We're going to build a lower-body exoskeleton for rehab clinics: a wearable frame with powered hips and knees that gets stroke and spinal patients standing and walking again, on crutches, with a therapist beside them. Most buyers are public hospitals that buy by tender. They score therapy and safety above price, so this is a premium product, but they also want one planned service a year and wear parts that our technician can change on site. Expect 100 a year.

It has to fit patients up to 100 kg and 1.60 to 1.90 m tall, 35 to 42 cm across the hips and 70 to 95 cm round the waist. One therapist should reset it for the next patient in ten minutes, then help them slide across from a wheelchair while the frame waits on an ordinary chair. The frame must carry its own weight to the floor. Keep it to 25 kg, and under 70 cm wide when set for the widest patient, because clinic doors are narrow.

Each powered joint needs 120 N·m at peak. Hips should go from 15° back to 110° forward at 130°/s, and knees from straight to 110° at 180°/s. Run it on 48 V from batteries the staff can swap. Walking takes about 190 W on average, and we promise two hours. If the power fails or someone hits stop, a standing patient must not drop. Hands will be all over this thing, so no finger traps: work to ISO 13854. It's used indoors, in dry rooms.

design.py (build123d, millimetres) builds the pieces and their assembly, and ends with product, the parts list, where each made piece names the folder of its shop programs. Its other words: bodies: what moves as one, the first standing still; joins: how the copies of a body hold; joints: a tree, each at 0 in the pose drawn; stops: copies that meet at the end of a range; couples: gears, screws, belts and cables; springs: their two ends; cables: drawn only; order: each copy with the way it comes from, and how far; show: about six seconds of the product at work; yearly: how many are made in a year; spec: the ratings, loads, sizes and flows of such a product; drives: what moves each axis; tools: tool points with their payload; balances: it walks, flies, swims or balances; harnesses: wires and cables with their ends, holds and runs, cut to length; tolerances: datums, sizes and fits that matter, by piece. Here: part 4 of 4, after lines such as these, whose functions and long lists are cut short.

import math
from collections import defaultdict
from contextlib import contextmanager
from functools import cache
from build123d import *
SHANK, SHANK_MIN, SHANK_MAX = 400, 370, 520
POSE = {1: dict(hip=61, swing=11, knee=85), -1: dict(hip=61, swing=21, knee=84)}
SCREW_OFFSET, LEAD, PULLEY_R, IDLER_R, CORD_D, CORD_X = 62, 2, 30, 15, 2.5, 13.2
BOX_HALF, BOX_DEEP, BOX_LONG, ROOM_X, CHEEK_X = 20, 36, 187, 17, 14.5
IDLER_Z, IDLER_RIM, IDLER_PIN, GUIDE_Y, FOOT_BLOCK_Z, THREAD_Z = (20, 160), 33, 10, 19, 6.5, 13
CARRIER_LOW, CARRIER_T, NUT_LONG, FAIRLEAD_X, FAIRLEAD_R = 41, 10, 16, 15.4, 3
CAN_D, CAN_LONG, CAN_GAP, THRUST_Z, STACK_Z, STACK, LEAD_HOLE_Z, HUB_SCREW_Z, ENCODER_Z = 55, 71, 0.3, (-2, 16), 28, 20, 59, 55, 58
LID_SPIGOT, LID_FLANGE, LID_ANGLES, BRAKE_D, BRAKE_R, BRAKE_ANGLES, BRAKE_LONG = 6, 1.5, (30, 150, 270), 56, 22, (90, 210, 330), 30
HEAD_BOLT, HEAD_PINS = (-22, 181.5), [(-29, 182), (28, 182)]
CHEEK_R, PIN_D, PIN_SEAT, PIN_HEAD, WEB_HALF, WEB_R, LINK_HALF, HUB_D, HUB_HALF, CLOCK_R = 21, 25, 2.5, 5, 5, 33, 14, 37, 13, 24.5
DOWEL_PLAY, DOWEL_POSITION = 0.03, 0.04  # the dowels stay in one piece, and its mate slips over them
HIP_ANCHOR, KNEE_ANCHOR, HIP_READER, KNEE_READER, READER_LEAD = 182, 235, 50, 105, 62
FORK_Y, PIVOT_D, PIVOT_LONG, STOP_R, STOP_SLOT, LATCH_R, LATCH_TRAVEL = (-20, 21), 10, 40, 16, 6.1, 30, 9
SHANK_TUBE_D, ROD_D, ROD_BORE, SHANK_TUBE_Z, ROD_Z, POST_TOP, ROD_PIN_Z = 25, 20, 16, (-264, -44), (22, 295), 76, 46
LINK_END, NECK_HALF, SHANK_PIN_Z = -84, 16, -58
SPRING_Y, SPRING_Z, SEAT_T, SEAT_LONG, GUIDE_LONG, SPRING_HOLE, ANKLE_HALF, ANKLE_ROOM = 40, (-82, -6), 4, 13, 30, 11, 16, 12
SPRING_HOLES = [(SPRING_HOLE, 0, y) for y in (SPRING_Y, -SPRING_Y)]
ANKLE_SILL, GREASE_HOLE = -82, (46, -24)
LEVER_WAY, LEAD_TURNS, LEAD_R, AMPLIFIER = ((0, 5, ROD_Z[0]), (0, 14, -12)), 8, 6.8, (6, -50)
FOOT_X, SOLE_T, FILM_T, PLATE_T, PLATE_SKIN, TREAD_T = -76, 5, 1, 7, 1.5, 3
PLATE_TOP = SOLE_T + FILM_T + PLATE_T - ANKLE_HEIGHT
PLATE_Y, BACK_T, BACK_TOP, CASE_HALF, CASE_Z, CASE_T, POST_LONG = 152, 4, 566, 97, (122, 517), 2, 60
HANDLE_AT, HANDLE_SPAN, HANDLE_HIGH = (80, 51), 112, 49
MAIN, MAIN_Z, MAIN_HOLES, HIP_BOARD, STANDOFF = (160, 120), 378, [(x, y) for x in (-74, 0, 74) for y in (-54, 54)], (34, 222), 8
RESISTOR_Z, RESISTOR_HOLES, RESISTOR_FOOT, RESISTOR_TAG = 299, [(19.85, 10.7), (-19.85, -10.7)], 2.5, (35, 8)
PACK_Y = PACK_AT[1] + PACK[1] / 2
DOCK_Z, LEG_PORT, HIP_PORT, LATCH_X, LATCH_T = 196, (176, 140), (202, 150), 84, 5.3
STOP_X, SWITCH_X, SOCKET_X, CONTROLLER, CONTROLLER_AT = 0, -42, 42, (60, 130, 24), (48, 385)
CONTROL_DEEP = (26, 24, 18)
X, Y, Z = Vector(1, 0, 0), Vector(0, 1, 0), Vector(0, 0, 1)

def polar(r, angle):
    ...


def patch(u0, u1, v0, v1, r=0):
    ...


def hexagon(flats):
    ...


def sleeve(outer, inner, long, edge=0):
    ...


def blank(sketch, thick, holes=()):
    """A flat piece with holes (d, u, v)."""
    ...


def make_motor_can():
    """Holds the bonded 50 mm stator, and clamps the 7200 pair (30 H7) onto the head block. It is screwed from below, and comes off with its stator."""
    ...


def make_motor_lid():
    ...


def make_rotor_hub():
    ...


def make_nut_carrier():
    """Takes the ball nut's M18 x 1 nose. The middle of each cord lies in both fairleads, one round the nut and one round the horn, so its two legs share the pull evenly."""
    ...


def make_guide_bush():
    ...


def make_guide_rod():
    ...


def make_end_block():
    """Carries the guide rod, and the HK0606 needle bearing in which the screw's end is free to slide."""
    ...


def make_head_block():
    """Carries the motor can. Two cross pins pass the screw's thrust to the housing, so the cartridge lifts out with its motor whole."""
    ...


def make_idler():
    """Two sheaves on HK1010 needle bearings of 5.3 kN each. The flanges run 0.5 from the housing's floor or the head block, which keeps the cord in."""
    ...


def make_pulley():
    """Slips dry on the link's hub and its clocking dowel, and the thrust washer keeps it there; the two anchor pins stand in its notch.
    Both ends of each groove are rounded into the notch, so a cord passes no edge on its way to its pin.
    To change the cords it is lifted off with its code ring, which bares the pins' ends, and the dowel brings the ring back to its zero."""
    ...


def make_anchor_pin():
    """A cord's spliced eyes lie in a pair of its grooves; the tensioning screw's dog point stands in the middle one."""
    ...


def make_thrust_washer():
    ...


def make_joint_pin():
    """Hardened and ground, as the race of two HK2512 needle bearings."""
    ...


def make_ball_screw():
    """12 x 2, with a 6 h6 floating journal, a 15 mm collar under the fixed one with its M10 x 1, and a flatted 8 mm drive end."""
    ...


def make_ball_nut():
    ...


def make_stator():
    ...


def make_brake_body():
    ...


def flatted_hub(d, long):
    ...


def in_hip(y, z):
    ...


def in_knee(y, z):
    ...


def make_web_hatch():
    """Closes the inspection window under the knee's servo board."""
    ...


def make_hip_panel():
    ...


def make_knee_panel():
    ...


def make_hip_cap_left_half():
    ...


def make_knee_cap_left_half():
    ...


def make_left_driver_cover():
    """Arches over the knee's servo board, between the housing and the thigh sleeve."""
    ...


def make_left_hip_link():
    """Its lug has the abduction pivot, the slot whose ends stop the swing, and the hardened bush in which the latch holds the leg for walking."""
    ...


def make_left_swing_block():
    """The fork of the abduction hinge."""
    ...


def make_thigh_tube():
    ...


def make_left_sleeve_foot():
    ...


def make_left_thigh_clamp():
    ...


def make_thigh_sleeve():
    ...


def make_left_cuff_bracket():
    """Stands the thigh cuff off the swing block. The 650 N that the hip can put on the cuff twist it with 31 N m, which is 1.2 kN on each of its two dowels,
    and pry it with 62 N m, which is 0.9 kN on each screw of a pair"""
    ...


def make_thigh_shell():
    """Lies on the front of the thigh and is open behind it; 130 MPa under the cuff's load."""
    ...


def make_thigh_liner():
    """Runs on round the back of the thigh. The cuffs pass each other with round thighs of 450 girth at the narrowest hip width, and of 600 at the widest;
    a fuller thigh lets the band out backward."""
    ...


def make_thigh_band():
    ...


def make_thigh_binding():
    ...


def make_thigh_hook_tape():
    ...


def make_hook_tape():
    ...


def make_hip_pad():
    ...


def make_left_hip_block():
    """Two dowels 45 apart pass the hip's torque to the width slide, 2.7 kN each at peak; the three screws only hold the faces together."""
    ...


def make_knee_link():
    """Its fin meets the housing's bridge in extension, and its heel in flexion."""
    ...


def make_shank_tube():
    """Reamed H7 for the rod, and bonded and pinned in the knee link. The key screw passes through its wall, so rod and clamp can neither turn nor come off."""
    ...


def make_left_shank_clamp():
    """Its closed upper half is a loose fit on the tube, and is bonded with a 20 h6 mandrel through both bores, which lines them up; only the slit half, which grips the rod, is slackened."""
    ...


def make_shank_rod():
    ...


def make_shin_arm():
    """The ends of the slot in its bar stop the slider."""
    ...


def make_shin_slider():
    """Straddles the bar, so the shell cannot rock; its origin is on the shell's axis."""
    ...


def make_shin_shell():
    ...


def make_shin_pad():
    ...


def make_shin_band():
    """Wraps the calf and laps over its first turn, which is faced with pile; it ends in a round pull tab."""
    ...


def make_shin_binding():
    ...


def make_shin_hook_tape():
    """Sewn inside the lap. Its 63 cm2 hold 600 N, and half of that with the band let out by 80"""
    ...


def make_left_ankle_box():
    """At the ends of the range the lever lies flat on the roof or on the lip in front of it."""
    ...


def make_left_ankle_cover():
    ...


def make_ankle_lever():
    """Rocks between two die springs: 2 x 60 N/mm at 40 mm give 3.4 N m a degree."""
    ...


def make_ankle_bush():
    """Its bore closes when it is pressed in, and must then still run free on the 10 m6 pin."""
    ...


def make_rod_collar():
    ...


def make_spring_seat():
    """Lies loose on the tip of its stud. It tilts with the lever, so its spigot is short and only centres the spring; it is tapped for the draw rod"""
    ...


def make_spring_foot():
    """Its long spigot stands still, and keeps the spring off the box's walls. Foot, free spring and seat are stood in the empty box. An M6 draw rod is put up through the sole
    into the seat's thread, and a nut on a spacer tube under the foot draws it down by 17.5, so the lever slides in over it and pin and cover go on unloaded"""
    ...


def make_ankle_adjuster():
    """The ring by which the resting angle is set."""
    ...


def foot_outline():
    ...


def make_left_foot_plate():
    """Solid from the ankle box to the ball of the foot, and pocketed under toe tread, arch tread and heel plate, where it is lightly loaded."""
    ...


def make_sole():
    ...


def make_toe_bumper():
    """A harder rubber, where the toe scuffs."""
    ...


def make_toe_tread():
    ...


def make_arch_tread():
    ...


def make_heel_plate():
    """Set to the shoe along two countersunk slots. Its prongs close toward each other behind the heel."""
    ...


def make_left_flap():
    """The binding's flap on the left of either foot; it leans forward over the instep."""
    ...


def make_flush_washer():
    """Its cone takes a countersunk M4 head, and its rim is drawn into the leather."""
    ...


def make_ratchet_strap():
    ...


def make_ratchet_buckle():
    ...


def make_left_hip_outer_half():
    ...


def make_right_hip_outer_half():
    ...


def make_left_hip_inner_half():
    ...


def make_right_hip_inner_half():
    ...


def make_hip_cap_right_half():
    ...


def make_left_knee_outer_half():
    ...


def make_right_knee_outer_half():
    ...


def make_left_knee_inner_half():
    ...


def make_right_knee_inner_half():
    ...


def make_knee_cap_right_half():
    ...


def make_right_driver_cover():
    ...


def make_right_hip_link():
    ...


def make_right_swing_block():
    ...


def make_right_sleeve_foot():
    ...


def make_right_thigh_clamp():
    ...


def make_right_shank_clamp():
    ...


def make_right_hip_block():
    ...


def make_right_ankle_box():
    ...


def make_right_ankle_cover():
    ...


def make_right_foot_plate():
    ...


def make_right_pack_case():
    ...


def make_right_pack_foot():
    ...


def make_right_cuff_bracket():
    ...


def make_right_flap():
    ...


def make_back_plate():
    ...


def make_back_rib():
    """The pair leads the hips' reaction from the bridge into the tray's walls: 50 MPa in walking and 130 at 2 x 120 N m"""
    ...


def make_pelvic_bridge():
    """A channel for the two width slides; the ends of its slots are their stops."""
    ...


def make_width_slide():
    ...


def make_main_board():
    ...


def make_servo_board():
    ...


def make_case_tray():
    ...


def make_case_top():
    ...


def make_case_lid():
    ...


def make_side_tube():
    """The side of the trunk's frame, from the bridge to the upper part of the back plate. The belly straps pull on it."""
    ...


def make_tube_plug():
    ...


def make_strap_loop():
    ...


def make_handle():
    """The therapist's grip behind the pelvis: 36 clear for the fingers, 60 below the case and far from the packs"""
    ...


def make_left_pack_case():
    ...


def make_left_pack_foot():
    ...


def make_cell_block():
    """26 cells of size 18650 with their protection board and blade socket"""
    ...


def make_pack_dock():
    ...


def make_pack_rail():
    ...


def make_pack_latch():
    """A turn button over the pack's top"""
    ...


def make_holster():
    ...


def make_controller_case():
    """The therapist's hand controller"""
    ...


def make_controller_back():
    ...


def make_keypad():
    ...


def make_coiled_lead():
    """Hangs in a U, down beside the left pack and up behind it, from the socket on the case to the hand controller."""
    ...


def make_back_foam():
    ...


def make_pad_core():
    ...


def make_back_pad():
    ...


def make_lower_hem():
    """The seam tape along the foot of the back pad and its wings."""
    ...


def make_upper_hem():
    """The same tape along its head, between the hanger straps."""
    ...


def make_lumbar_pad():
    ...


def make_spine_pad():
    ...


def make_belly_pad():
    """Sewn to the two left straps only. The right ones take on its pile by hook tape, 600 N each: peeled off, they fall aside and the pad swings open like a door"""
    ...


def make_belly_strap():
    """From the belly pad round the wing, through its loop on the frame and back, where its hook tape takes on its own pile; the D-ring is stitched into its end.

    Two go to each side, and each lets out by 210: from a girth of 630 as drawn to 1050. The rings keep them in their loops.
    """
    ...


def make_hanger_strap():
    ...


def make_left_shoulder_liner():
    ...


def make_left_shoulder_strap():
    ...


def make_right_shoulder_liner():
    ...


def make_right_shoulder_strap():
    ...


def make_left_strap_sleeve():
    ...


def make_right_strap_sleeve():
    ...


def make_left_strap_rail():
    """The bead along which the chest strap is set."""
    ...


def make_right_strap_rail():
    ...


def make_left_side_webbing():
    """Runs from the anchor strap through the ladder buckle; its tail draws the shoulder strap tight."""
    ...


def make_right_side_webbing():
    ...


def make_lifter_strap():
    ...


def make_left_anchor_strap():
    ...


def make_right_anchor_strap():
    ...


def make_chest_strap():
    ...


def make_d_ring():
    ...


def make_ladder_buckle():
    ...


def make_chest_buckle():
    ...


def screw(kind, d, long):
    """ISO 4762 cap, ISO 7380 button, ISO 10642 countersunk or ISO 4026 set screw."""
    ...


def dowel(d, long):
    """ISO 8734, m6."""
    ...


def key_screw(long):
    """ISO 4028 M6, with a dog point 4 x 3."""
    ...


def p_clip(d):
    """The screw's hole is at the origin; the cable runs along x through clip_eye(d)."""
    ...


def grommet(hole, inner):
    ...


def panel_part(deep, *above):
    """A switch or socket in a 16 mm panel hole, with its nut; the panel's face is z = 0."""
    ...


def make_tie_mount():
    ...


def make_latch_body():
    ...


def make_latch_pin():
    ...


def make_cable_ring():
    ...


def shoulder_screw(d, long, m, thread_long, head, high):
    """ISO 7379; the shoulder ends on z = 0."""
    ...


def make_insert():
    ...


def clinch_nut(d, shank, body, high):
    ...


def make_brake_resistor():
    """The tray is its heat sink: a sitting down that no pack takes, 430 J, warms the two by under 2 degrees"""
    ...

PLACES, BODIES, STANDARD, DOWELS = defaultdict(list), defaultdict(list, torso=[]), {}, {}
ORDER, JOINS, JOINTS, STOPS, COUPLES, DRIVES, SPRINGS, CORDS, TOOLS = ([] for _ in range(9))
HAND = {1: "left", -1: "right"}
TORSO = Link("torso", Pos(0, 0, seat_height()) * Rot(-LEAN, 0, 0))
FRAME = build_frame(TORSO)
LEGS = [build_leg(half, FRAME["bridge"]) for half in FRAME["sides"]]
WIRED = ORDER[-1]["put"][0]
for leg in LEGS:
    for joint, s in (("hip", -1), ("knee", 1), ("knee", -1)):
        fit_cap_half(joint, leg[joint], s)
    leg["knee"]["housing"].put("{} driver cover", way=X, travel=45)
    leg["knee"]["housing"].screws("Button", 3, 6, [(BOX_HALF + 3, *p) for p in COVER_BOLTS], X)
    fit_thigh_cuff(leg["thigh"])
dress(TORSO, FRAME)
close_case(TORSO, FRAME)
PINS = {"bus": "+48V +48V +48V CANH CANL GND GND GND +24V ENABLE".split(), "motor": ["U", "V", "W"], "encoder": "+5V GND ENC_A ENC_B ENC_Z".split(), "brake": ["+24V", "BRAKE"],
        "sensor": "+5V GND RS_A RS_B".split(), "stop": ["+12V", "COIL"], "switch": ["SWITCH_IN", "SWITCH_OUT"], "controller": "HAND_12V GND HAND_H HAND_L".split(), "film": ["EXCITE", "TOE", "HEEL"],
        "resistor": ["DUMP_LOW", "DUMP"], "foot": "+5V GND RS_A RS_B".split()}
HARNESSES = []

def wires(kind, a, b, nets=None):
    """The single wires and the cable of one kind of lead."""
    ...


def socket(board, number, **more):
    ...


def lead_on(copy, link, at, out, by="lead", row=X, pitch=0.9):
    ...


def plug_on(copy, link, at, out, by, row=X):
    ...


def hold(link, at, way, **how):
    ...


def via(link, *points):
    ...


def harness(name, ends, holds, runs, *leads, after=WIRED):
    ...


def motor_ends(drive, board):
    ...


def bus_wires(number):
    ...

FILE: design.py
def wire_hip(leg, k):
    """Battery lead, bus and motor loom of one side of the case."""
    torso, drive, title, main, servo, ties = leg["torso"], leg["hip"], HAND[leg["torso"].side].capitalize(), FRAME["boards"][0], FRAME["boards"][1 + k], FRAME["holds"][k]
    blades, pilots = (lead_on(FRAME["docks"][k], torso, (CASE_HALF - 4, PACK_Y, DOCK_Z + z), -X, "solder", Y, pitch) for z, pitch in ((1, 6), (-4.5, 2.5)))
    harness(f"{title} battery lead", {"dock": blades, "pilot": pilots, "main": socket(main, 1 + k, keyed="by its length"), "coil": socket(main, 10 + k, keyed="by its length")}, {"tie": ties["battery"]},
            [["dock", 92, torso.at(74, PACK_Y + 4, DOCK_Z + 18), "tie", 132, torso.at(76, 208, 335), "main"], ["pilot", 102, torso.at(70, PACK_Y + 4, DOCK_Z + 12), "tie", 90, torso.at(78, 196, 325), "coil"]],
            wires("battery", "dock", "main", ["GND", f"PACK{1 + k}"]), wires("pilot", "pilot", "coil", ["COIL", f"PILOT{1 + k}"]))
    harness(f"{title} hip bus", {"main": socket(main, 4 + k, keyed="by its length"), "servo": socket(servo, 1)}, {}, [["main", 110, *via(torso, (23, 204, 314), (32, 204, 270)), "servo"]], bus_wires(4 + k))
    harness(f"{title} hip loom",
            {**motor_ends(drive, servo), "reader": plug_on(drive["reader"], drive["housing"], (-ROOM_X, *polar(READER_LEAD, HIP_READER)), -X, "JST SH 4", Z), "angle": socket(servo, 5, fitted_in_place=True)},
            {"outlet": drive["outlet"], "port": ties["loom"], "tie": ties["angle"], "rear": leg["clips"]["rear"]},
            [["motor", 50, *via(drive["motor"], (0, 33, 48), (0, 33, 32)), "outlet"], ["encoder", 54, *via(drive["motor"], (0, 38, 56), (0, 38, 32)), "outlet"],
             {"via": ["outlet", 180, *via(torso, (196, 200, 124), (160, 226, 134), (122, 208, 148)), "port"], "cover": "braid"},
             {"via": ["reader", 62, drive["housing"].at(-28, 52, 52), "rear", 260, *via(torso, (174, 132, 50), (168, 146, 104), (160, 178, 120), (128, 198, 142)), "port"], "cover": "sleeve"},
             ["port", 100, *via(torso, (60, 204, 156), (38, 202, 178)), "phases"], ["port", 95, torso.at(50, 196, 160), "steps"],
             ["port", 142, *via(torso, (80, 207, 160), (86, 208, 235)), "tie", 104, *via(torso, (84, 212, 288), (64, 206, 284), (46, 192, 268)), "angle"]],
            wires("motor", "phases", "motor"), wires("encoder", "steps", "encoder"), wires("sensor", "angle", "reader"))


def wire_leg(leg, k):
    """The braided cable down the leg, and the leads of the knee's servo board."""
    torso, drive, title, board, clips = leg["torso"], leg["knee"], HAND[leg["torso"].side].capitalize(), leg["board"], leg["clips"]
    hip, knee, motor, number = leg["hip"]["housing"], drive["housing"], drive["motor"], 3 + 3 * k
    harness(f"{title} leg cable", {"main": socket(FRAME["boards"][0], number, fitted_in_place=True, keyed="by its length"), "servo": socket(board, 1, fitted_in_place=True)},
            {"tie": FRAME["holds"][k]["bus"], "port": FRAME["holds"][k]["leg"], **{name: clips[name] for name in ("hip", "ring", "collar", "cheek")}, "mouth": hold(knee, (23, -10, 78), Z)},
            [["main", 140, torso.at(60, 202, 310), "tie", 105, torso.at(68, 172, 156), "port"],
             {"via": ["port", 232, *via(torso, (146, 178, 130), (166, 146, 116), (168, 104, 76)), "hip", 180, *via(hip, (-24, -16, 80), (-8, -44, 52)), "ring",
                      318, *via(knee, (26, -4, 320), (34, 6, 270), (38, -26, 215)), "collar",
                      360, *via(knee, (36, -112, 108), (44, -125, 41), (46, -102, -7), (44, -66, -28), (34, -26, -10)), "cheek", 35, "mouth"], "cover": "braid"},
             ["mouth", 38, knee.at(21, -9, 94), "servo"]], bus_wires(number))
    to_steps = [104, *via(knee, (5, -17, 177), (14, -2, 169), (21, 3, 156), (23, -9, 145), (21, -21, 155), (13, -20, 170))] if torso.side > 0 else [50, knee.at(12, -16, 176)]
    harness(f"{title} knee loom", {**motor_ends(drive, board), "brake": lead_on(drive["brake"], motor, (0, 29.5, CAN_LONG + LID_FLANGE + 9), -Z, "solder", pitch=3), "release": socket(board, 4)},
            {name: hold(motor, (0, BOX_DEEP + 3.3, z - BOX_LONG), Z, by="tape", on=drive["outer"]) for name, z in (("upper", 172), ("lower", 138))},
            [["motor", 83, *via(motor, (0, 34, 46), (0, 36, 15)), "upper"], ["encoder", 88, *via(motor, (0, 37, 54), (0, 39, 15)), "upper"], ["brake", 106, *via(motor, (0, 31, 70), (-3, 40, 54), (-3, 41, 15)), "upper"],
             ["upper", 35, "lower"], ["lower", 60, *via(knee, (10, -20, 172), (22, -14, 166)), "phases"], ["lower", *to_steps, "steps"], ["lower", 52, knee.at(14, -14, 177), "release"]],
            wires("motor", "phases", "motor"), wires("encoder", "steps", "encoder"), wires("brake", "release", "brake"))
    harness(f"{title} knee angle lead", {"reader": lead_on(drive["reader"], knee, (-CHEEK_X - 0.1, *polar(READER_LEAD, KNEE_READER)), X, row=Y), "angle": socket(board, 5, keyed="one bus: either socket serves")},
            {}, [["reader", 60, *via(knee, (-2, -14, 70), (0, -12, 80), (6, -9, 88)), "angle"]], wires("sensor", "angle", "reader"))


def wire_foot(leg):
    """The foot lead is one screened cable of two twisted pairs from the knee's board to the amplifier, potted in the ankle lever and drawn up through the shank.
    Between the two cross pins it is heat-set to an open coil, which takes up the telescope's 150 by its own spring: it draws out through the flared bore, and has 50 to spare at the longest setting."""
    parts, title, knee, tube = leg["foot"], HAND[leg["torso"].side].capitalize(), leg["knee"]["housing"], leg["shank"]
    foot, rod, way = parts["foot"], parts["shank"], (Vector(LEVER_WAY[1]) - LEVER_WAY[0]).normalized()
    top, bottom, inlet = SHANK_PIN_Z, ROD_PIN_Z - SHANK, SHANK_TUBE_Z[1] + 4
    coil = [(*polar(LEAD_R, 90 + 60 * k), top + (bottom - top) * k / (6 * LEAD_TURNS)) for k in range(6 * LEAD_TURNS + 1)]
    sockets = [plug_on(parts["amplifier"], foot, (3 - ANKLE_ROOM, AMPLIFIER[0], AMPLIFIER[1] + 10 * s), Z * s, f"JST GH {pins}", Y) for s, pins in ((1, 4), (-1, 3))]
    harness(f"{title} foot lead", {"board": socket(leg["board"], 6, keyed="one bus: either socket serves", fitted_in_place=True, after=WIRED), "amplifier": sockets[0]},
            {"clip": {**leg["clips"]["foot"], "after": WIRED}, "link": hold(tube, (LINK_HALF - 2, 0, inlet), X, by="glue", on=leg["knee"]["link"], after=WIRED),
             "lever": hold(rod, Vector(LEVER_WAY[1]) - way * 5, way, by="glue", on=parts["lever"])},
            [{"via": ["board", 70, *via(knee, (13, -7, 80), (18, -5, 66)), "clip", 106, knee.at(34, 4, 2), *via(tube, (32, 0, -32), (18, 0, inlet)), "link"], "cover": "sleeve"},
             ["link", 540, *via(tube, *coil), rod.at(*LEVER_WAY[0]), "lever"], ["lever", 41, "amplifier"]], wires("foot", "board", "amplifier"), after=parts["pin"])
    harness(f"{title} film lead", {"film": lead_on(parts["film"], foot, (0, AMPLIFIER[0], PLATE_TOP - PLATE_T), Z, row=Y), "amplifier": sockets[1]},
            {}, [["film", 38, "amplifier"]], wires("film", "film", "amplifier"), after=parts["pin"])


for k, leg in enumerate(LEGS):
    wire_hip(leg, k)
    wire_leg(leg, k)
    wire_foot(leg)
TAGS = {name: lead_on(FRAME["resistor"], FRAME["sink"], (s * RESISTOR_TAG[0], 0, RESISTOR_TAG[1]), X * s, "solder", Y) for name, s in (("near", 1), ("far", -1))}
harness("Resistor lead", {**TAGS, "main": socket(FRAME["boards"][0], 12)}, {}, [["near", 74, TORSO.at(-48, 186, 318), "main"], ["far", 130, *via(TORSO, (40, 184, 306), (-20, 190, 318)), "main"]],
        ([[net, f"main.{k}", f"{tag}.1", "AWG16 silicone white", 12] for k, (net, tag) in enumerate(zip(PINS["resistor"], TAGS), 1)], []))
for number, (kind, copy, x, deep) in enumerate(zip(("stop", "switch", "controller"), FRAME["controls"], (STOP_X, SWITCH_X, SOCKET_X), CONTROL_DEEP), 7):
    harness(f"{kind.capitalize()} lead", {"panel": lead_on(copy, TORSO, (x, PACK_Y, CASE_Z[1] - deep), -Z, "solder", pitch=3), "main": socket(FRAME["boards"][0], number, keyed="by its series and pin count")},
            {}, [["panel", 82, TORSO.at(x, PACK_Y + 8, 446), "main"]], wires(kind, "main", "panel"))


# ================================================================ product
BLACK = "#19191c anodised aluminium"
MADE = {
    ("aluminium 7075-T6", BLACK): """Left hip outer half, Left hip inner half, Right hip outer half, Right hip inner half, Left knee outer half, Left knee inner half, Right knee outer half,
        Right knee inner half, Left hip link, Right hip link, Knee link, Pulley, Left swing block, Right swing block, Left sleeve foot, Right sleeve foot, Left thigh clamp, Right thigh clamp, Thigh sleeve, Thigh tube,
        Left hip block, Right hip block, Shank tube, Left shank clamp, Right shank clamp, Shin arm, Shin slider, Left ankle box, Right ankle box, Left ankle cover, Right ankle cover, Ankle lever,
        Left foot plate, Right foot plate, Back plate, Back rib, Pelvic bridge, Width slide, Motor can, Motor lid, Head block, Left cuff bracket, Right cuff bracket, Pack rail, Pack latch,
        Thigh shell, Shin shell""",
    ("aluminium 7075-T6", "aluminium"): "Rotor hub, Nut carrier, End block, Idler, Spring seat, Spring foot, Ankle adjuster, Rod collar",
    ("aluminium 5052-H32", BLACK): "Case tray, Case top, Case lid, Holster, Heel plate, Web hatch",
    ("aluminium 6061-T6", BLACK): "Side tube",
    ("case-hardening steel 16MnCr5", "blackened steel"): "Joint pin",
    ("alloy steel 42CrMo4", "blackened steel"): "Shank rod, Anchor pin",
    ("stainless steel 303", "stainless steel"): "Guide rod",
    ("FR4", "green"): "Main board, Servo board",
    ("phosphor bronze", "bronze"): "Ankle bush",
    ("acetal (POM)", "white plastic"): "Guide bush, Thrust washer",
    ("PETG", "#222225 plastic"): "Hip cap left half, Hip cap right half, Knee cap left half, Knee cap right half, Left driver cover, Right driver cover",
    ("ABS", "#222225 plastic"): "Left pack case, Right pack case, Left pack foot, Right pack foot, Controller case, Controller back",
    ("PC", "#28282b plastic"): "Hip panel, Knee panel",
    ("rubber", "#b5201c rubber"): "Sole",
    ("rubber", "#2c2c2e rubber"): "Toe bumper, Toe tread, Arch tread",
    ("leather", "#232326 leather"): "Left flap, Right flap",
    ("foam", "#1c1c1e foam"): "Back foam, Pad core",
    ("fabric", "#262629 fabric"): "Back pad, Left shoulder strap, Right shoulder strap, Thigh band, Shin band, Hip pad, Lumbar pad, Belly pad",  # laminated with foam and bound
    ("fabric", "#323235 fabric"): "Spine pad, Lower hem, Upper hem, Thigh liner, Thigh binding, Shin binding, Shin pad, Left shoulder liner, Right shoulder liner",
    ("fabric", "#161618 fabric"): """Belly strap, Hanger strap, Lifter strap, Left side webbing, Right side webbing, Left anchor strap, Right anchor strap, Chest strap, Hook tape,
        Thigh hook tape, Shin hook tape, Left strap sleeve, Right strap sleeve""",
    ("fabric", "#c0282e fabric"): "Left strap rail, Right strap rail",
}


def bought(name, grams, finish="steel", material="steel", *threads):
    return {"bought": name, "grams": grams, "finish": finish, "material": material, **({"threads": list(threads)} if threads else {})}


def thread(male, d, pitch, start, end):
    start, end = ((0, 0, p) if isinstance(p, (int, float)) else p for p in (start, end))
    return {"male": male, "d": d, "pitch": pitch, "from": start, "to": end}


BALL_SCREW = "ball screw and nut 12 x 2, thread 167 long, collar 15, nose M18 x 1, 4.6 kN"
MOTOR = "frameless brushless motor 50 x 20, bore 26, 48 V, 0.55 N m at 5.5 A, 1.6 N m peak, 3800 rpm"
ENCODER = "pole ring 20 with flatted bore 8 and off-axis Hall reader, 8192 steps, 5 V"
BRAKE = "spring-applied brake 1.2 N m, 24 V 11 W, bore 8, 56 x 30, flange"  # with the screw's friction it holds 130 N m at the knee, and slips at 4.3 kN on the screw and 8.7 on an idler
THRUST_PAIR = "angular contact ball bearings 7200, preloaded pair, 10 x 30 x 18"
PLUNGER = "index plunger M12 x 1.5, pin 8, travel 9, with rest position"
BINDING = "ratchet binding 20, ladder strap with buckle"
BOUGHT = {
    "Ball screw": bought(BALL_SCREW, 185, "bright steel", "bearing steel", thread(True, 12, LEAD, THREAD_Z + 1, BOX_LONG - 6), thread(True, 10, 1, BOX_LONG + THRUST_Z[1] - 1, BOX_LONG + 25)),
    "Ball nut": bought(BALL_SCREW, 35, "grey steel", "bearing steel", thread(False, 12, LEAD, 1, CARRIER_T + NUT_LONG), thread(True, 18, 1, 1, CARRIER_T)),
    "Stator": bought(MOTOR, 155, "copper", "laminated silicon steel and copper"),
    "Rotor": bought(MOTOR, 60, "nickel", "steel ring with neodymium magnets"),
    "Encoder ring": bought(ENCODER, 11),
    "Encoder reader": bought(ENCODER, 2, "black plastic", "PBT"),
    "Brake body": bought(BRAKE, 360, "zinc steel"),
    "Brake rotor": bought(BRAKE, 10),
    "Thrust pair outer": bought(THRUST_PAIR, 42),
    "Thrust pair inner": bought(THRUST_PAIR, 20),
    "Needle bearing 6": bought("drawn cup needle bearing HK0606, 6 x 10 x 6", 1.5),
    "Needle bearing 10": bought("drawn cup needle bearing HK1010, 10 x 14 x 10", 4),
    "Needle bearing 25": bought("drawn cup needle bearing HK2512, 25 x 32 x 12", 21),
    "Lock nut": {"bought": "ISO4035 M10x1"},  # proof load 24 kN; high-strength threadlocker, as on the ball nut's nose
    "Code ring": bought("magnetic nonius code ring 52 x 40 x 1", 5),
    "Joint reader": bought("absolute magnetic angle sensor strip, 5 V, RS-485", 3, "green plastic", "FR4"),
    "Pivot screw": bought("shoulder screw 10 x 40, M8, ISO 7379, 12.9", 38, "bright steel", "alloy steel 12.9", thread(True, 8, 1.25, -2, -13)),
    "Pivot nut": {"bought": "ISO4032 M8"},  # high-strength threadlocker
    "Latch bush": bought("hardened drill bush 8 x 12 x 16, DIN 179", 8, "bright steel", "hardened steel, 60 HRC, ground"),
    "Latch body": bought(PLUNGER, 9, "stainless steel", "stainless steel", thread(True, 12, 1.5, 0, -11)),
    "Latch pin": bought(PLUNGER, 21, "stainless steel", "hardened stainless steel"),
    **{f"Key screw {long}": bought(f"dog point set screw M6 x {long}, ISO 4028, 45H", round(0.15 * long, 1), "blackened steel", "hardened steel", thread(True, 6, 1, 0, 3 - long)) for long in (8, 10, 16)},
    **{name: bought(f"hardened dowel pin {d} m6 x {long}, steel, ISO 8734", round(d * d * long / 162, 1), "bright steel", "hardened steel, 60 HRC, ground") for name, (d, long) in DOWELS.items()},
    "Wide washer": bought("large washer ISO7093 M4, 12 x 1, zinc steel", 0.8, "zinc steel"),
    "Flush washer": bought("flanged countersunk washer M4, 14 x 0.4, stainless", 0.6, "blackened steel", "stainless steel"),
    "Washer M4": {"bought": "ISO7089 M4"},
    "Jam nut": {"bought": "ISO4032 M6"},
    "Nut M5": {"bought": "ISO4032 M5"},
    "Tube plug": bought("ribbed end plug for tube 16 x 2", 0.8, "black rubber", "TPE"),
    "Tube spacer": bought("round spacer 10 x 5.3 x 4", 0.6, "aluminium", "aluminium"),
    "Strap loop": bought("webbing anchor plate 38, hole 5.5, edges rounded", 14, "stainless steel", "stainless steel"),
    "Handle": bought("oval bow handle 20 x 13, 112 centres, 49 high, M6, 2 kN", 95, BLACK, "aluminium", *[thread(False, 6, 1, (s * HANDLE_SPAN / 2, 0, 0), (s * HANDLE_SPAN / 2, 0, 12)) for s in (1, -1)]),
    "Lead sleeve": bought("nylon cable bush 8 x 6 x 17", 0.4, "white plastic", "PA6"),
    "Motor sleeve": bought("nylon cable bush 13 x 11.8 x 3", 0.1, "black plastic", "PA6"),
    "Reader sleeve": bought("nylon cable bush 10.5 x 9 x 3", 0.1, "black plastic", "PA6"),
    "Cable ring": bought("eye screw M5, eye 16", 10, "stainless steel", "stainless steel", thread(True, 5, 0.8, 0, -9)),
    "P-clip 10": bought("nylon P-clip 10 x 9", 1, "black plastic", "PA6"),
    "P-clip 3": bought("nylon P-clip 3 x 9", 0.4, "black plastic", "PA6"),
    "Die spring": bought("die spring ISO 10243, red, 20 x 10, free length 89, 60 N/mm", 85, "#8c1c18 paint", "spring steel"),
    "Sole plug": bought("rubber blanking plug 11 x 9", 1, "black rubber", "rubber"),
    "Foot amplifier": bought("two-channel force sensor amplifier module, 5 V, RS-485", 6, "green plastic", "FR4"),
    "Sensor film": bought("force-sensing film with toe and heel zones", 45, "black plastic", "PET"),
    "Ratchet strap": bought(BINDING, 8, "black plastic", "TPU"),
    "Ratchet buckle": bought(BINDING, 22, "#4a4a4e paint", "aluminium"),
    "Washer M6": {"bought": "ISO7089 M6"},
    "Washer M8": {"bought": "ISO7089 M8"},
    "Wave washer": {"bought": "DIN137 M5"},
    "Shoulder screw": bought("shoulder screw 5 x 6, M4, 12.9", 3.4, "blackened steel", "alloy steel 12.9", thread(True, 4, 0.7, -2, -8)),
    "Clinch nut": {"bought": "CLINCH M4"},
    "Clinch nut M3": {"bought": "CLINCH M3"},
    "Brake resistor": bought("aluminium-housed wirewound resistor 4.7 ohm, 50 W, 1.2 kJ in 5 s", 30, "aluminium", "aluminium"),
    "Board standoff": {"bought": f"STANDOFF M3x{STANDOFF}"},
    "Threaded insert": {"bought": "INSERT M3x4"},
    "Lid post": bought("aluminium hexagon standoff M4 x 60", 5, "aluminium", "aluminium", thread(False, 4, 0.7, 0, POST_LONG)),
    "Leg grommet": bought("rubber grommet 14 x 10 x 2", 1, "black rubber", "rubber"),
    "Loom grommet": bought("rubber grommet 9 x 6 x 2", 0.5, "black rubber", "rubber"),
    "Tie mount": bought("adhesive cable tie mount 19 x 19", 1, "white plastic", "PA6"),
    "Pack dock": bought("blade battery connector 60 V 60 A with two short pilot pins, right angle, panel mount", 35, "black plastic", "PBT", *[thread(False, 3, 0.5, (0, y, 0), (8, y, 0)) for y in (-15, 15)]),
    "Cell block": bought("lithium-ion battery 13S2P 18650 of 25 A cells, 48 V 5 Ah, with keyed socket, pilot link, thermistor and protection board, 50 A out, 8 A in", 1290, "blue plastic", "lithium cells"),
    "Stop button": bought("emergency stop button 16 mm, twist release, 1 NC, 24 V 3 A", 22, "red plastic", "PA6", thread(True, 16, 1, 0, -10)),
    "Power switch": bought("latching push switch 16 mm, 60 V 3 A", 14, "black plastic", "PA6", thread(True, 16, 1, 0, -10)),
    "Controller socket": bought("push-pull panel socket 16 mm, 4 poles", 14, "blackened steel", "brass", thread(True, 16, 1, 0, -10)),
    "Panel nut": bought("panel nut M16 x 1", 3, "nickel", "brass", thread(False, 16, 1, 0, 3)),
    "Keypad": bought("display and keypad module, 12 V, CAN", 40, "grey plastic", "FR4"),
    "Coiled lead": bought("coiled cable 4 x 0.14 with push-pull plug", 85, "black rubber", "TPU"),
    "D-ring": bought("welded D-ring 40 x 4", 12, "#77777c paint"),
    "Chest buckle": bought("side-release buckle half 20", 3, "#3c3c40 plastic", "acetal"),
    "Ladder buckle": bought("ladder lock buckle 25", 6, "#3c3c40 plastic", "acetal"),
    **{name: {"bought": norm, "finish": "zinc steel" if name.startswith("Countersunk") else "blackened steel"} for name, norm in STANDARD.items()},  # class 10.9
}
PIECES = {name.strip(): {"folder": name.strip().lower().replace(" ", "_"), "material": material, "finish": finish} for (material, finish), names in MADE.items() for name in names.split(",")}
PIECES["Nut carrier"]["threads"] = [thread(False, 18, 1, 0, CARRIER_T)]


def half_tolerances(place, s):
    """A housing half's parting face, joint pin seat and four dowel holes are cut in one set-up; s is the side of x on which it lies."""
    holes = [(s * (ROOM_X + BOX_HALF) / 2, *place(y, z)) for y, z in (*HEAD_PINS, *[(-IDLER_R, z) for z in IDLER_Z])]
    return {"general": "ISO 2768-mK", "datums": [(0, *place(BOX_DEEP - 1, BOX_LONG / 2)), (s * (CHEEK_X + PIN_SEAT / 2), 0, -PIN_D / 2), holes[-1]],
            "features": [{"at": at, "size": "H7", "position": DOWEL_POSITION} for at in holes]}


TOLERANCES = {f"{HAND[side].capitalize()} {joint} {half} half": half_tolerances(place, side * hand)
              for side in HAND for joint, place in (("hip", in_hip), ("knee", in_knee)) for half, hand in (("outer", 1), ("inner", -1))}


def copies(name, piece):
    return [at * piece for at in PLACES[name]]


if __name__ == "__main__":
    assembly = Compound(children=[
        *copies("Back plate", make_back_plate()),  # Back plate
        *copies("Pelvic bridge", make_pelvic_bridge()),  # Pelvic bridge
        *copies("Back rib", make_back_rib()),  # Back rib
        *copies("Case tray", make_case_tray()),  # Case tray
        *copies("Side tube", make_side_tube()),  # Side tube
        *copies("Pack rail", make_pack_rail()),  # Pack rail
        *copies("Case top", make_case_top()),  # Case top
        *copies("Main board", make_main_board()),  # Main board
        *copies("Servo board", make_servo_board()),  # Servo board
        *copies("Head block", make_head_block()),  # Head block
        *copies("Motor can", make_motor_can()),  # Motor can
        *copies("Guide rod", make_guide_rod()),  # Guide rod
        *copies("Nut carrier", make_nut_carrier()),  # Nut carrier
        *copies("Guide bush", make_guide_bush()),  # Guide bush
        *copies("End block", make_end_block()),  # End block
        *copies("Rotor hub", make_rotor_hub()),  # Rotor hub
        *copies("Motor lid", make_motor_lid()),  # Motor lid
        *copies("Idler", make_idler()),  # Idler
        *copies("Left hip link", make_left_hip_link()),  # Left hip link
        *copies("Anchor pin", make_anchor_pin()),  # Anchor pin
        *copies("Pulley", make_pulley()),  # Pulley
        *copies("Thrust washer", make_thrust_washer()),  # Thrust washer
        *copies("Left hip inner half", make_left_hip_inner_half()),  # Left hip inner half
        *copies("Left hip outer half", make_left_hip_outer_half()),  # Left hip outer half
        *copies("Joint pin", make_joint_pin()),  # Joint pin
        *copies("Left hip block", make_left_hip_block()),  # Left hip block
        *copies("Width slide", make_width_slide()),  # Width slide
        *copies("Hip panel", make_hip_panel()),  # Hip panel
        *copies("Hip pad", make_hip_pad()),  # Hip pad
        *copies("Knee link", make_knee_link()),  # Knee link
        *copies("Left knee inner half", make_left_knee_inner_half()),  # Left knee inner half
        *copies("Left knee outer half", make_left_knee_outer_half()),  # Left knee outer half
        *copies("Ankle lever", make_ankle_lever()),  # Ankle lever
        *copies("Ankle bush", make_ankle_bush()),  # Ankle bush
        *copies("Shank rod", make_shank_rod()),  # Shank rod
        *copies("Rod collar", make_rod_collar()),  # Rod collar
        *copies("Ankle adjuster", make_ankle_adjuster()),  # Ankle adjuster
        *copies("Spring seat", make_spring_seat()),  # Spring seat
        *copies("Spring foot", make_spring_foot()),  # Spring foot
        *copies("Left foot plate", make_left_foot_plate()),  # Left foot plate
        *copies("Left ankle box", make_left_ankle_box()),  # Left ankle box
        *copies("Sole", make_sole()),  # Sole
        *copies("Toe bumper", make_toe_bumper()),  # Toe bumper
        *copies("Left ankle cover", make_left_ankle_cover()),  # Left ankle cover
        *copies("Toe tread", make_toe_tread()),  # Toe tread
        *copies("Arch tread", make_arch_tread()),  # Arch tread
        *copies("Heel plate", make_heel_plate()),  # Heel plate
        *copies("Left flap", make_left_flap()),  # Left flap
        *copies("Right flap", make_right_flap()),  # Right flap
        *copies("Shin slider", make_shin_slider()),  # Shin slider
        *copies("Shin shell", make_shin_shell()),  # Shin shell
        *copies("Shin pad", make_shin_pad()),  # Shin pad
        *copies("Shin band", make_shin_band()),  # Shin band
        *copies("Shin binding", make_shin_binding()),  # Shin binding
        *copies("Shin hook tape", make_shin_hook_tape()),  # Shin hook tape
        *copies("Shin arm", make_shin_arm()),  # Shin arm
        *copies("Left sleeve foot", make_left_sleeve_foot()),  # Left sleeve foot
        *copies("Thigh sleeve", make_thigh_sleeve()),  # Thigh sleeve
        *copies("Left thigh clamp", make_left_thigh_clamp()),  # Left thigh clamp
        *copies("Left swing block", make_left_swing_block()),  # Left swing block
        *copies("Thigh tube", make_thigh_tube()),  # Thigh tube
        *copies("Web hatch", make_web_hatch()),  # Web hatch
        *copies("Knee panel", make_knee_panel()),  # Knee panel
        *copies("Shank tube", make_shank_tube()),  # Shank tube
        *copies("Left shank clamp", make_left_shank_clamp()),  # Left shank clamp
        *copies("Left cuff bracket", make_left_cuff_bracket()),  # Left cuff bracket
        *copies("Thigh shell", make_thigh_shell()),  # Thigh shell
        *copies("Thigh liner", make_thigh_liner()),  # Thigh liner
        *copies("Thigh band", make_thigh_band()),  # Thigh band
        *copies("Thigh binding", make_thigh_binding()),  # Thigh binding
        *copies("Thigh hook tape", make_thigh_hook_tape()),  # Thigh hook tape
        *copies("Hook tape", make_hook_tape()),  # Hook tape
        *copies("Right hip link", make_right_hip_link()),  # Right hip link
        *copies("Right hip inner half", make_right_hip_inner_half()),  # Right hip inner half
        *copies("Right hip outer half", make_right_hip_outer_half()),  # Right hip outer half
        *copies("Right hip block", make_right_hip_block()),  # Right hip block
        *copies("Right knee inner half", make_right_knee_inner_half()),  # Right knee inner half
        *copies("Right knee outer half", make_right_knee_outer_half()),  # Right knee outer half
        *copies("Right foot plate", make_right_foot_plate()),  # Right foot plate
        *copies("Right ankle box", make_right_ankle_box()),  # Right ankle box
        *copies("Right ankle cover", make_right_ankle_cover()),  # Right ankle cover
        *copies("Right sleeve foot", make_right_sleeve_foot()),  # Right sleeve foot
        *copies("Right thigh clamp", make_right_thigh_clamp()),  # Right thigh clamp
        *copies("Right swing block", make_right_swing_block()),  # Right swing block
        *copies("Right shank clamp", make_right_shank_clamp()),  # Right shank clamp
        *copies("Right cuff bracket", make_right_cuff_bracket()),  # Right cuff bracket
        *copies("Hip cap left half", make_hip_cap_left_half()),  # Hip cap left half
        *copies("Hip cap right half", make_hip_cap_right_half()),  # Hip cap right half
        *copies("Knee cap left half", make_knee_cap_left_half()),  # Knee cap left half
        *copies("Knee cap right half", make_knee_cap_right_half()),  # Knee cap right half
        *copies("Left driver cover", make_left_driver_cover()),  # Left driver cover
        *copies("Right driver cover", make_right_driver_cover()),  # Right driver cover
        *copies("Back foam", make_back_foam()),  # Back foam
        *copies("Pad core", make_pad_core()),  # Pad core
        *copies("Back pad", make_back_pad()),  # Back pad
        *copies("Lower hem", make_lower_hem()),  # Lower hem
        *copies("Upper hem", make_upper_hem()),  # Upper hem
        *copies("Lumbar pad", make_lumbar_pad()),  # Lumbar pad
        *copies("Spine pad", make_spine_pad()),  # Spine pad
        *copies("Left shoulder liner", make_left_shoulder_liner()),  # Left shoulder liner
        *copies("Left shoulder strap", make_left_shoulder_strap()),  # Left shoulder strap
        *copies("Hanger strap", make_hanger_strap()),  # Hanger strap
        *copies("Left strap sleeve", make_left_strap_sleeve()),  # Left strap sleeve
        *copies("Left strap rail", make_left_strap_rail()),  # Left strap rail
        *copies("Lifter strap", make_lifter_strap()),  # Lifter strap
        *copies("Left side webbing", make_left_side_webbing()),  # Left side webbing
        *copies("Right shoulder liner", make_right_shoulder_liner()),  # Right shoulder liner
        *copies("Right shoulder strap", make_right_shoulder_strap()),  # Right shoulder strap
        *copies("Right strap sleeve", make_right_strap_sleeve()),  # Right strap sleeve
        *copies("Right strap rail", make_right_strap_rail()),  # Right strap rail
        *copies("Right side webbing", make_right_side_webbing()),  # Right side webbing
        *copies("Chest strap", make_chest_strap()),  # Chest strap
        *copies("Left anchor strap", make_left_anchor_strap()),  # Left anchor strap
        *copies("Right anchor strap", make_right_anchor_strap()),  # Right anchor strap
        *copies("Belly strap", make_belly_strap()),  # Belly strap
        *copies("Belly pad", make_belly_pad()),  # Belly pad
        *copies("Case lid", make_case_lid()),  # Case lid
        *copies("Holster", make_holster()),  # Holster
        *copies("Controller case", make_controller_case()),  # Controller case
        *copies("Controller back", make_controller_back()),  # Controller back
        *copies("Left pack case", make_left_pack_case()),  # Left pack case
        *copies("Left pack foot", make_left_pack_foot()),  # Left pack foot
        *copies("Pack latch", make_pack_latch()),  # Pack latch
        *copies("Right pack case", make_right_pack_case()),  # Right pack case
        *copies("Right pack foot", make_right_pack_foot()),  # Right pack foot
        *copies("Handle", make_handle()),  # Handle
        *copies("Board standoff", sleeve(4.2, 3, STANDOFF)),  # Board standoff
        *copies("Tube plug", make_tube_plug()),  # Tube plug
        *copies("Strap loop", make_strap_loop()),  # Strap loop
        *copies("Nut M5", blank(hexagon(8), 4.7, [(5, 0, 0)])),  # Nut M5
        *copies("Tube spacer", sleeve(10, 5.3, BACK_T)),  # Tube spacer
        *copies("Pack dock", make_pack_dock()),  # Pack dock
        *copies("Leg grommet", grommet(14, 10)),  # Leg grommet
        *copies("Loom grommet", grommet(9, 6)),  # Loom grommet
        *copies("Tie mount", make_tie_mount()),  # Tie mount
        *copies("Lid post", blank(hexagon(7), POST_LONG, [(4, 0, 0)])),  # Lid post
        *copies("Clinch nut", clinch_nut(4, 5.4, 7.9, 2)),  # Clinch nut
        *copies("Clinch nut M3", clinch_nut(3, 4.2, 6.3, 1.5)),  # Clinch nut M3
        *copies("Brake resistor", make_brake_resistor()),  # Brake resistor
        *copies("Stop button", panel_part(CONTROL_DEEP[0], (20, 0), (20, 8), (30, 10), (30, 17), (22, 20))),  # Stop button
        *copies("Power switch", panel_part(CONTROL_DEEP[1], (19, 0), (18, 2), (13, 2), (13, 4))),  # Power switch
        *copies("Controller socket", panel_part(CONTROL_DEEP[2], (20, 0), (20, 2), (17, 2), (17, 8), (12, 8), (12, 0))),  # Controller socket
        *copies("Panel nut", blank(hexagon(19), 3, [(16, 0, 0)])),  # Panel nut
        *copies("Ball screw", make_ball_screw()),  # Ball screw
        *copies("Ball nut", make_ball_nut()),  # Ball nut
        *copies("Thrust pair outer", sleeve(30, 19.2, 18, 0.3)),  # Thrust pair outer
        *copies("Thrust pair inner", sleeve(19, 10, 18)),  # Thrust pair inner
        *copies("Lock nut", blank(hexagon(16), 5, [(10, 0, 0)])),  # Lock nut
        *copies("Dowel 6x40", dowel(6, 40)),  # Dowel 6x40
        *copies("Needle bearing 6", sleeve(10, 6.04, 6, 0.3)),  # Needle bearing 6
        *copies("Stator", make_stator()),  # Stator
        *copies("Rotor", sleeve(33.8, 26, STACK)),  # Rotor
        *copies("Encoder ring", flatted_hub(20, 6)),  # Encoder ring
        *copies("Encoder reader", blank(patch(-8, 8, 10.5, 19, 1), 5)),  # Encoder reader
        *copies("Motor sleeve", sleeve(12.95, 11.8, 3)),  # Motor sleeve
        *copies("Needle bearing 10", sleeve(14, 10.04, 10, 0.3)),  # Needle bearing 10
        *copies("Dowel 4x24", dowel(4, 24)),  # Dowel 4x24
        *copies("Key screw 16", key_screw(16)),  # Key screw 16
        *copies("Needle bearing 25", sleeve(32, PIN_D + 0.04, 12, 0.5)),  # Needle bearing 25
        *copies("Code ring", sleeve(52, 40, 1)),  # Code ring
        *copies("Joint reader", blank(patch(17, 68, -5, 5, 3.5), 2.4)),  # Joint reader
        *copies("Dowel 10x40", dowel(10, 40)),  # Dowel 10x40
        *copies("Latch bush", sleeve(12.02, 8.02, 16, 0.5)),  # Latch bush
        *copies("Reader sleeve", sleeve(10.45, 9, 3)),  # Reader sleeve
        *copies("P-clip 10", p_clip(10)),  # P-clip 10
        *copies("P-clip 3", p_clip(3)),  # P-clip 3
        *copies("Washer M8", sleeve(16, 8.4, 1.6)),  # Washer M8

        *copies("Brake body", make_brake_body()),  # Brake body
        *copies("Brake rotor", flatted_hub(15.6, 10)),  # Brake rotor
        *copies("Dowel 5x24", dowel(5, 24)),  # Dowel 5x24
        *copies("Jam nut", blank(hexagon(10), 5.2, [(6, 0, 0)])),  # Jam nut
        *copies("Die spring", sleeve(19.6, 10.2, SPRING_Z[1] - SPRING_Z[0])),  # Die spring
        *copies("Lead sleeve", sleeve(7.95, 6, ANKLE_SILL - PLATE_TOP + PLATE_T)),  # Lead sleeve
        *copies("Sensor film", blank(foot_outline(), FILM_T, SPRING_HOLES)),  # Sensor film
        *copies("Foot amplifier", blank(patch(-14, 14, -10, 10, 2), 6)),  # Foot amplifier
        *copies("Dowel 10x32", dowel(10, 32)),  # Dowel 10x32
        *copies("Sole plug", sleeve(SPRING_HOLE + 0.1, 0, 9, 0.5)),  # Sole plug
        *copies("Wide washer", sleeve(12, 4.3, 1)),  # Wide washer
        *copies("Flush washer", make_flush_washer()),  # Flush washer
        *copies("Ratchet strap", make_ratchet_strap()),  # Ratchet strap
        *copies("Ratchet buckle", make_ratchet_buckle()),  # Ratchet buckle
        *copies("Washer M6", sleeve(12, 6.4, 1.6)),  # Washer M6
        *copies("Dowel 6x32", dowel(6, 32)),  # Dowel 6x32
        *copies("Latch body", make_latch_body()),  # Latch body
        *copies("Latch pin", make_latch_pin()),  # Latch pin
        *copies("Key screw 8", key_screw(8)),  # Key screw 8
        *copies("Key screw 10", key_screw(10)),  # Key screw 10
        *copies("Pivot screw", shoulder_screw(PIVOT_D - 0.04, PIVOT_LONG, 8, 13, 16, 7)),  # Pivot screw
        *copies("Pivot nut", blank(hexagon(13), 6.8, [(8, 0, 0)])),  # Pivot nut
        *copies("Cable ring", make_cable_ring()),  # Cable ring
        *copies("Ladder buckle", make_ladder_buckle()),  # Ladder buckle
        *copies("Chest buckle", make_chest_buckle()),  # Chest buckle
        *copies("D-ring", make_d_ring()),  # D-ring
        *copies("Threaded insert", make_insert()),  # Threaded insert
        *copies("Keypad", make_keypad()),  # Keypad
        *copies("Cell block", make_cell_block()),  # Cell block
        *copies("Washer M4", sleeve(9, 4.3, 0.8)),  # Washer M4
        *copies("Wave washer", sleeve(10, 5.3, 0.5)),  # Wave washer
        *copies("Shoulder screw", shoulder_screw(5, 6, 4, 8, 9, 4)),  # Shoulder screw
        *copies("Coiled lead", make_coiled_lead()),  # Coiled lead
        *copies("Countersunk screw M6x16", screw("Countersunk", 6, 16)),  # Countersunk screw M6x16
        *copies("Button screw M5x16", screw("Button", 5, 16)),  # Button screw M5x16
        *copies("Cap screw M5x40", screw("Cap", 5, 40)),  # Cap screw M5x40
        *copies("Button screw M5x12", screw("Button", 5, 12)),  # Button screw M5x12
        *copies("Button screw M5x25", screw("Button", 5, 25)),  # Button screw M5x25
        *copies("Button screw M5x40", screw("Button", 5, 40)),  # Button screw M5x40
        *copies("Button screw M5x30", screw("Button", 5, 30)),  # Button screw M5x30
        *copies("Button screw M4x8", screw("Button", 4, 8)),  # Button screw M4x8
        *copies("Button screw M3x8", screw("Button", 3, 8)),  # Button screw M3x8
        *copies("Button screw M4x16", screw("Button", 4, 16)),  # Button screw M4x16
        *copies("Button screw M3x6", screw("Button", 3, 6)),  # Button screw M3x6
        *copies("Cap screw M4x16", screw("Cap", 4, 16)),  # Cap screw M4x16
        *copies("Set screw M4x6", screw("Set", 4, 6)),  # Set screw M4x6
        *copies("Countersunk screw M5x45", screw("Countersunk", 5, 45)),  # Countersunk screw M5x45
        *copies("Cap screw M4x25", screw("Cap", 4, 25)),  # Cap screw M4x25
        *copies("Countersunk screw M3x8", screw("Countersunk", 3, 8)),  # Countersunk screw M3x8
        *copies("Cap screw M6x20", screw("Cap", 6, 20)),  # Cap screw M6x20
        *copies("Cap screw M6x45", screw("Cap", 6, 45)),  # Cap screw M6x45
        *copies("Cap screw M8x40", screw("Cap", 8, 40)),  # Cap screw M8x40
        *copies("Cap screw M6x40", screw("Cap", 6, 40)),  # Cap screw M6x40
        *copies("Button screw M3x5", screw("Button", 3, 5)),  # Button screw M3x5
        *copies("Cap screw M8x20", screw("Cap", 8, 20)),  # Cap screw M8x20
        *copies("Cap screw M3x6", screw("Cap", 3, 6)),  # Cap screw M3x6
        *copies("Cap screw M3x35", screw("Cap", 3, 35)),  # Cap screw M3x35
        *copies("Set screw M6x16", screw("Set", 6, 16)),  # Set screw M6x16
        *copies("Set screw M6x40", screw("Set", 6, 40)),  # Set screw M6x40
        *copies("Countersunk screw M4x8", screw("Countersunk", 4, 8)),  # Countersunk screw M4x8
        *copies("Button screw M4x5", screw("Button", 4, 5)),  # Button screw M4x5
        *copies("Button screw M4x10", screw("Button", 4, 10)),  # Button screw M4x10
        *copies("Button screw M6x25", screw("Button", 6, 25)),  # Button screw M6x25
        *copies("Countersunk screw M5x16", screw("Countersunk", 5, 16)),  # Countersunk screw M5x16
        *copies("Cap screw M5x20", screw("Cap", 5, 20)),  # Cap screw M5x20
        *copies("Cap screw M5x25", screw("Cap", 5, 25)),  # Cap screw M5x25
        *copies("Button screw M4x6", screw("Button", 4, 6)),  # Button screw M4x6
    ])


def posture(seconds, left, right):
    return {"seconds": seconds, "move": {f"{HAND[s]} {joint}": angle - POSE[s][joint] for s, leg in ((1, left), (-1, right)) for joint, angle in zip(("hip", "knee"), leg)}}


STANDING, SWINGING, AHEAD, BEHIND = (-12, 5), (16, 62), (8, 6), (-20, 10)
SHOW = [{"seconds": 0.9, "move": {f"{HAND[s]} {joint}": to for s in POSE for joint, to in (("hip width", 12), ("abduction", -POSE[s]["swing"]), ("hip", 6), ("knee", 6))}},
        {"seconds": 0.2, "move": {f"{HAND[s]} latch": LATCH_TRAVEL for s in POSE}},
        posture(1.4, STANDING, STANDING),
        *[posture(0.65, *legs) for legs in ((SWINGING, STANDING), (AHEAD, BEHIND), (STANDING, SWINGING), (BEHIND, AHEAD), (SWINGING, STANDING), (STANDING, STANDING))]]


product = {
    "name": "Lower-body rehabilitation exoskeleton",
    "yearly": 100,
    "pieces": {k: v for k, v in {**PIECES, **BOUGHT}.items() if k in PLACES},
    "bodies": BODIES,
    "joins": JOINS,
    "tolerances": TOLERANCES,
    "joints": JOINTS,
    "stops": STOPS,
    "couples": COUPLES,
    "springs": SPRINGS,
    "drives": DRIVES,
    "tools": TOOLS,
    "balances": True,
    # Rails
    #   48 V packs     two, each with a 40 A 58 V fuse and a 40 A DC contactor   battery leads, main board J1, J2, K1, K2
    #                  each coil is fed through its dock's pilot pins            the same leads, J10, J11
    #   48 V drives    from one pack, or both when matched; 15 A fuse a joint     hip buses and leg cables, J3 to J6
    #                  held to 40 A by a shunt and U10; precharged unloaded through a transistor and a PTC thermistor
    #   24 V, 1.2 A    brakes; main board U2, shut down with the enable line      the same cables
    #   12 V, 1.2 A    main board U1, from either pack by diodes and the power switch (J8): contactor coils, buzzer, hand controller (J9, 0.5 A fuse), 3.3 V 0.5 A by U3
    #   12, 5, 3.3 V   on each servo board (U9, U7, U8), 0.2 A in all, started by the enable line: gates, sensors, controller
    # Loads and sensors
    #   4 motors, 5.5 A, 16 A peak   the joint's servo board, J2   hip loom, knee loom
    #   4 motor encoders             J3                            screened cable in the same looms
    #   2 knee brakes, 0.46 A        J4, switched by Q7            knee loom
    #   brake resistor, 12 A         main board J12, above 56.4 V  resistor lead
    #   4 joint angle readers        J5, RS-485                    hip loom, knee angle lead
    #   2 foot films                 amplifier, knee board J6      film lead, foot lead
    #   4 servo boards               CAN, 120 ohms in each knee    twisted pair in the hip buses and leg cables
    #   stop button                  main board J7                 stop lead; it drops contactors, precharge and enable line, the windings are shorted, the brakes close, and latch U7 keeps it so
    # The cables here are the drives' cords and the pad's carrying cord.
    "cables": CORDS,
    "harnesses": HARNESSES,
    "order": ORDER,
    "show": SHOW,
    "spec": {"grams": 25000, "volts": 48, "watts": 190, "run_hours": 2,  # mean power in walking, from two 240 Wh packs
             "loads": [{"joint": drive["joint"], "newton_metres": drive["peak"]} for drive in DRIVES[:2]]},
}
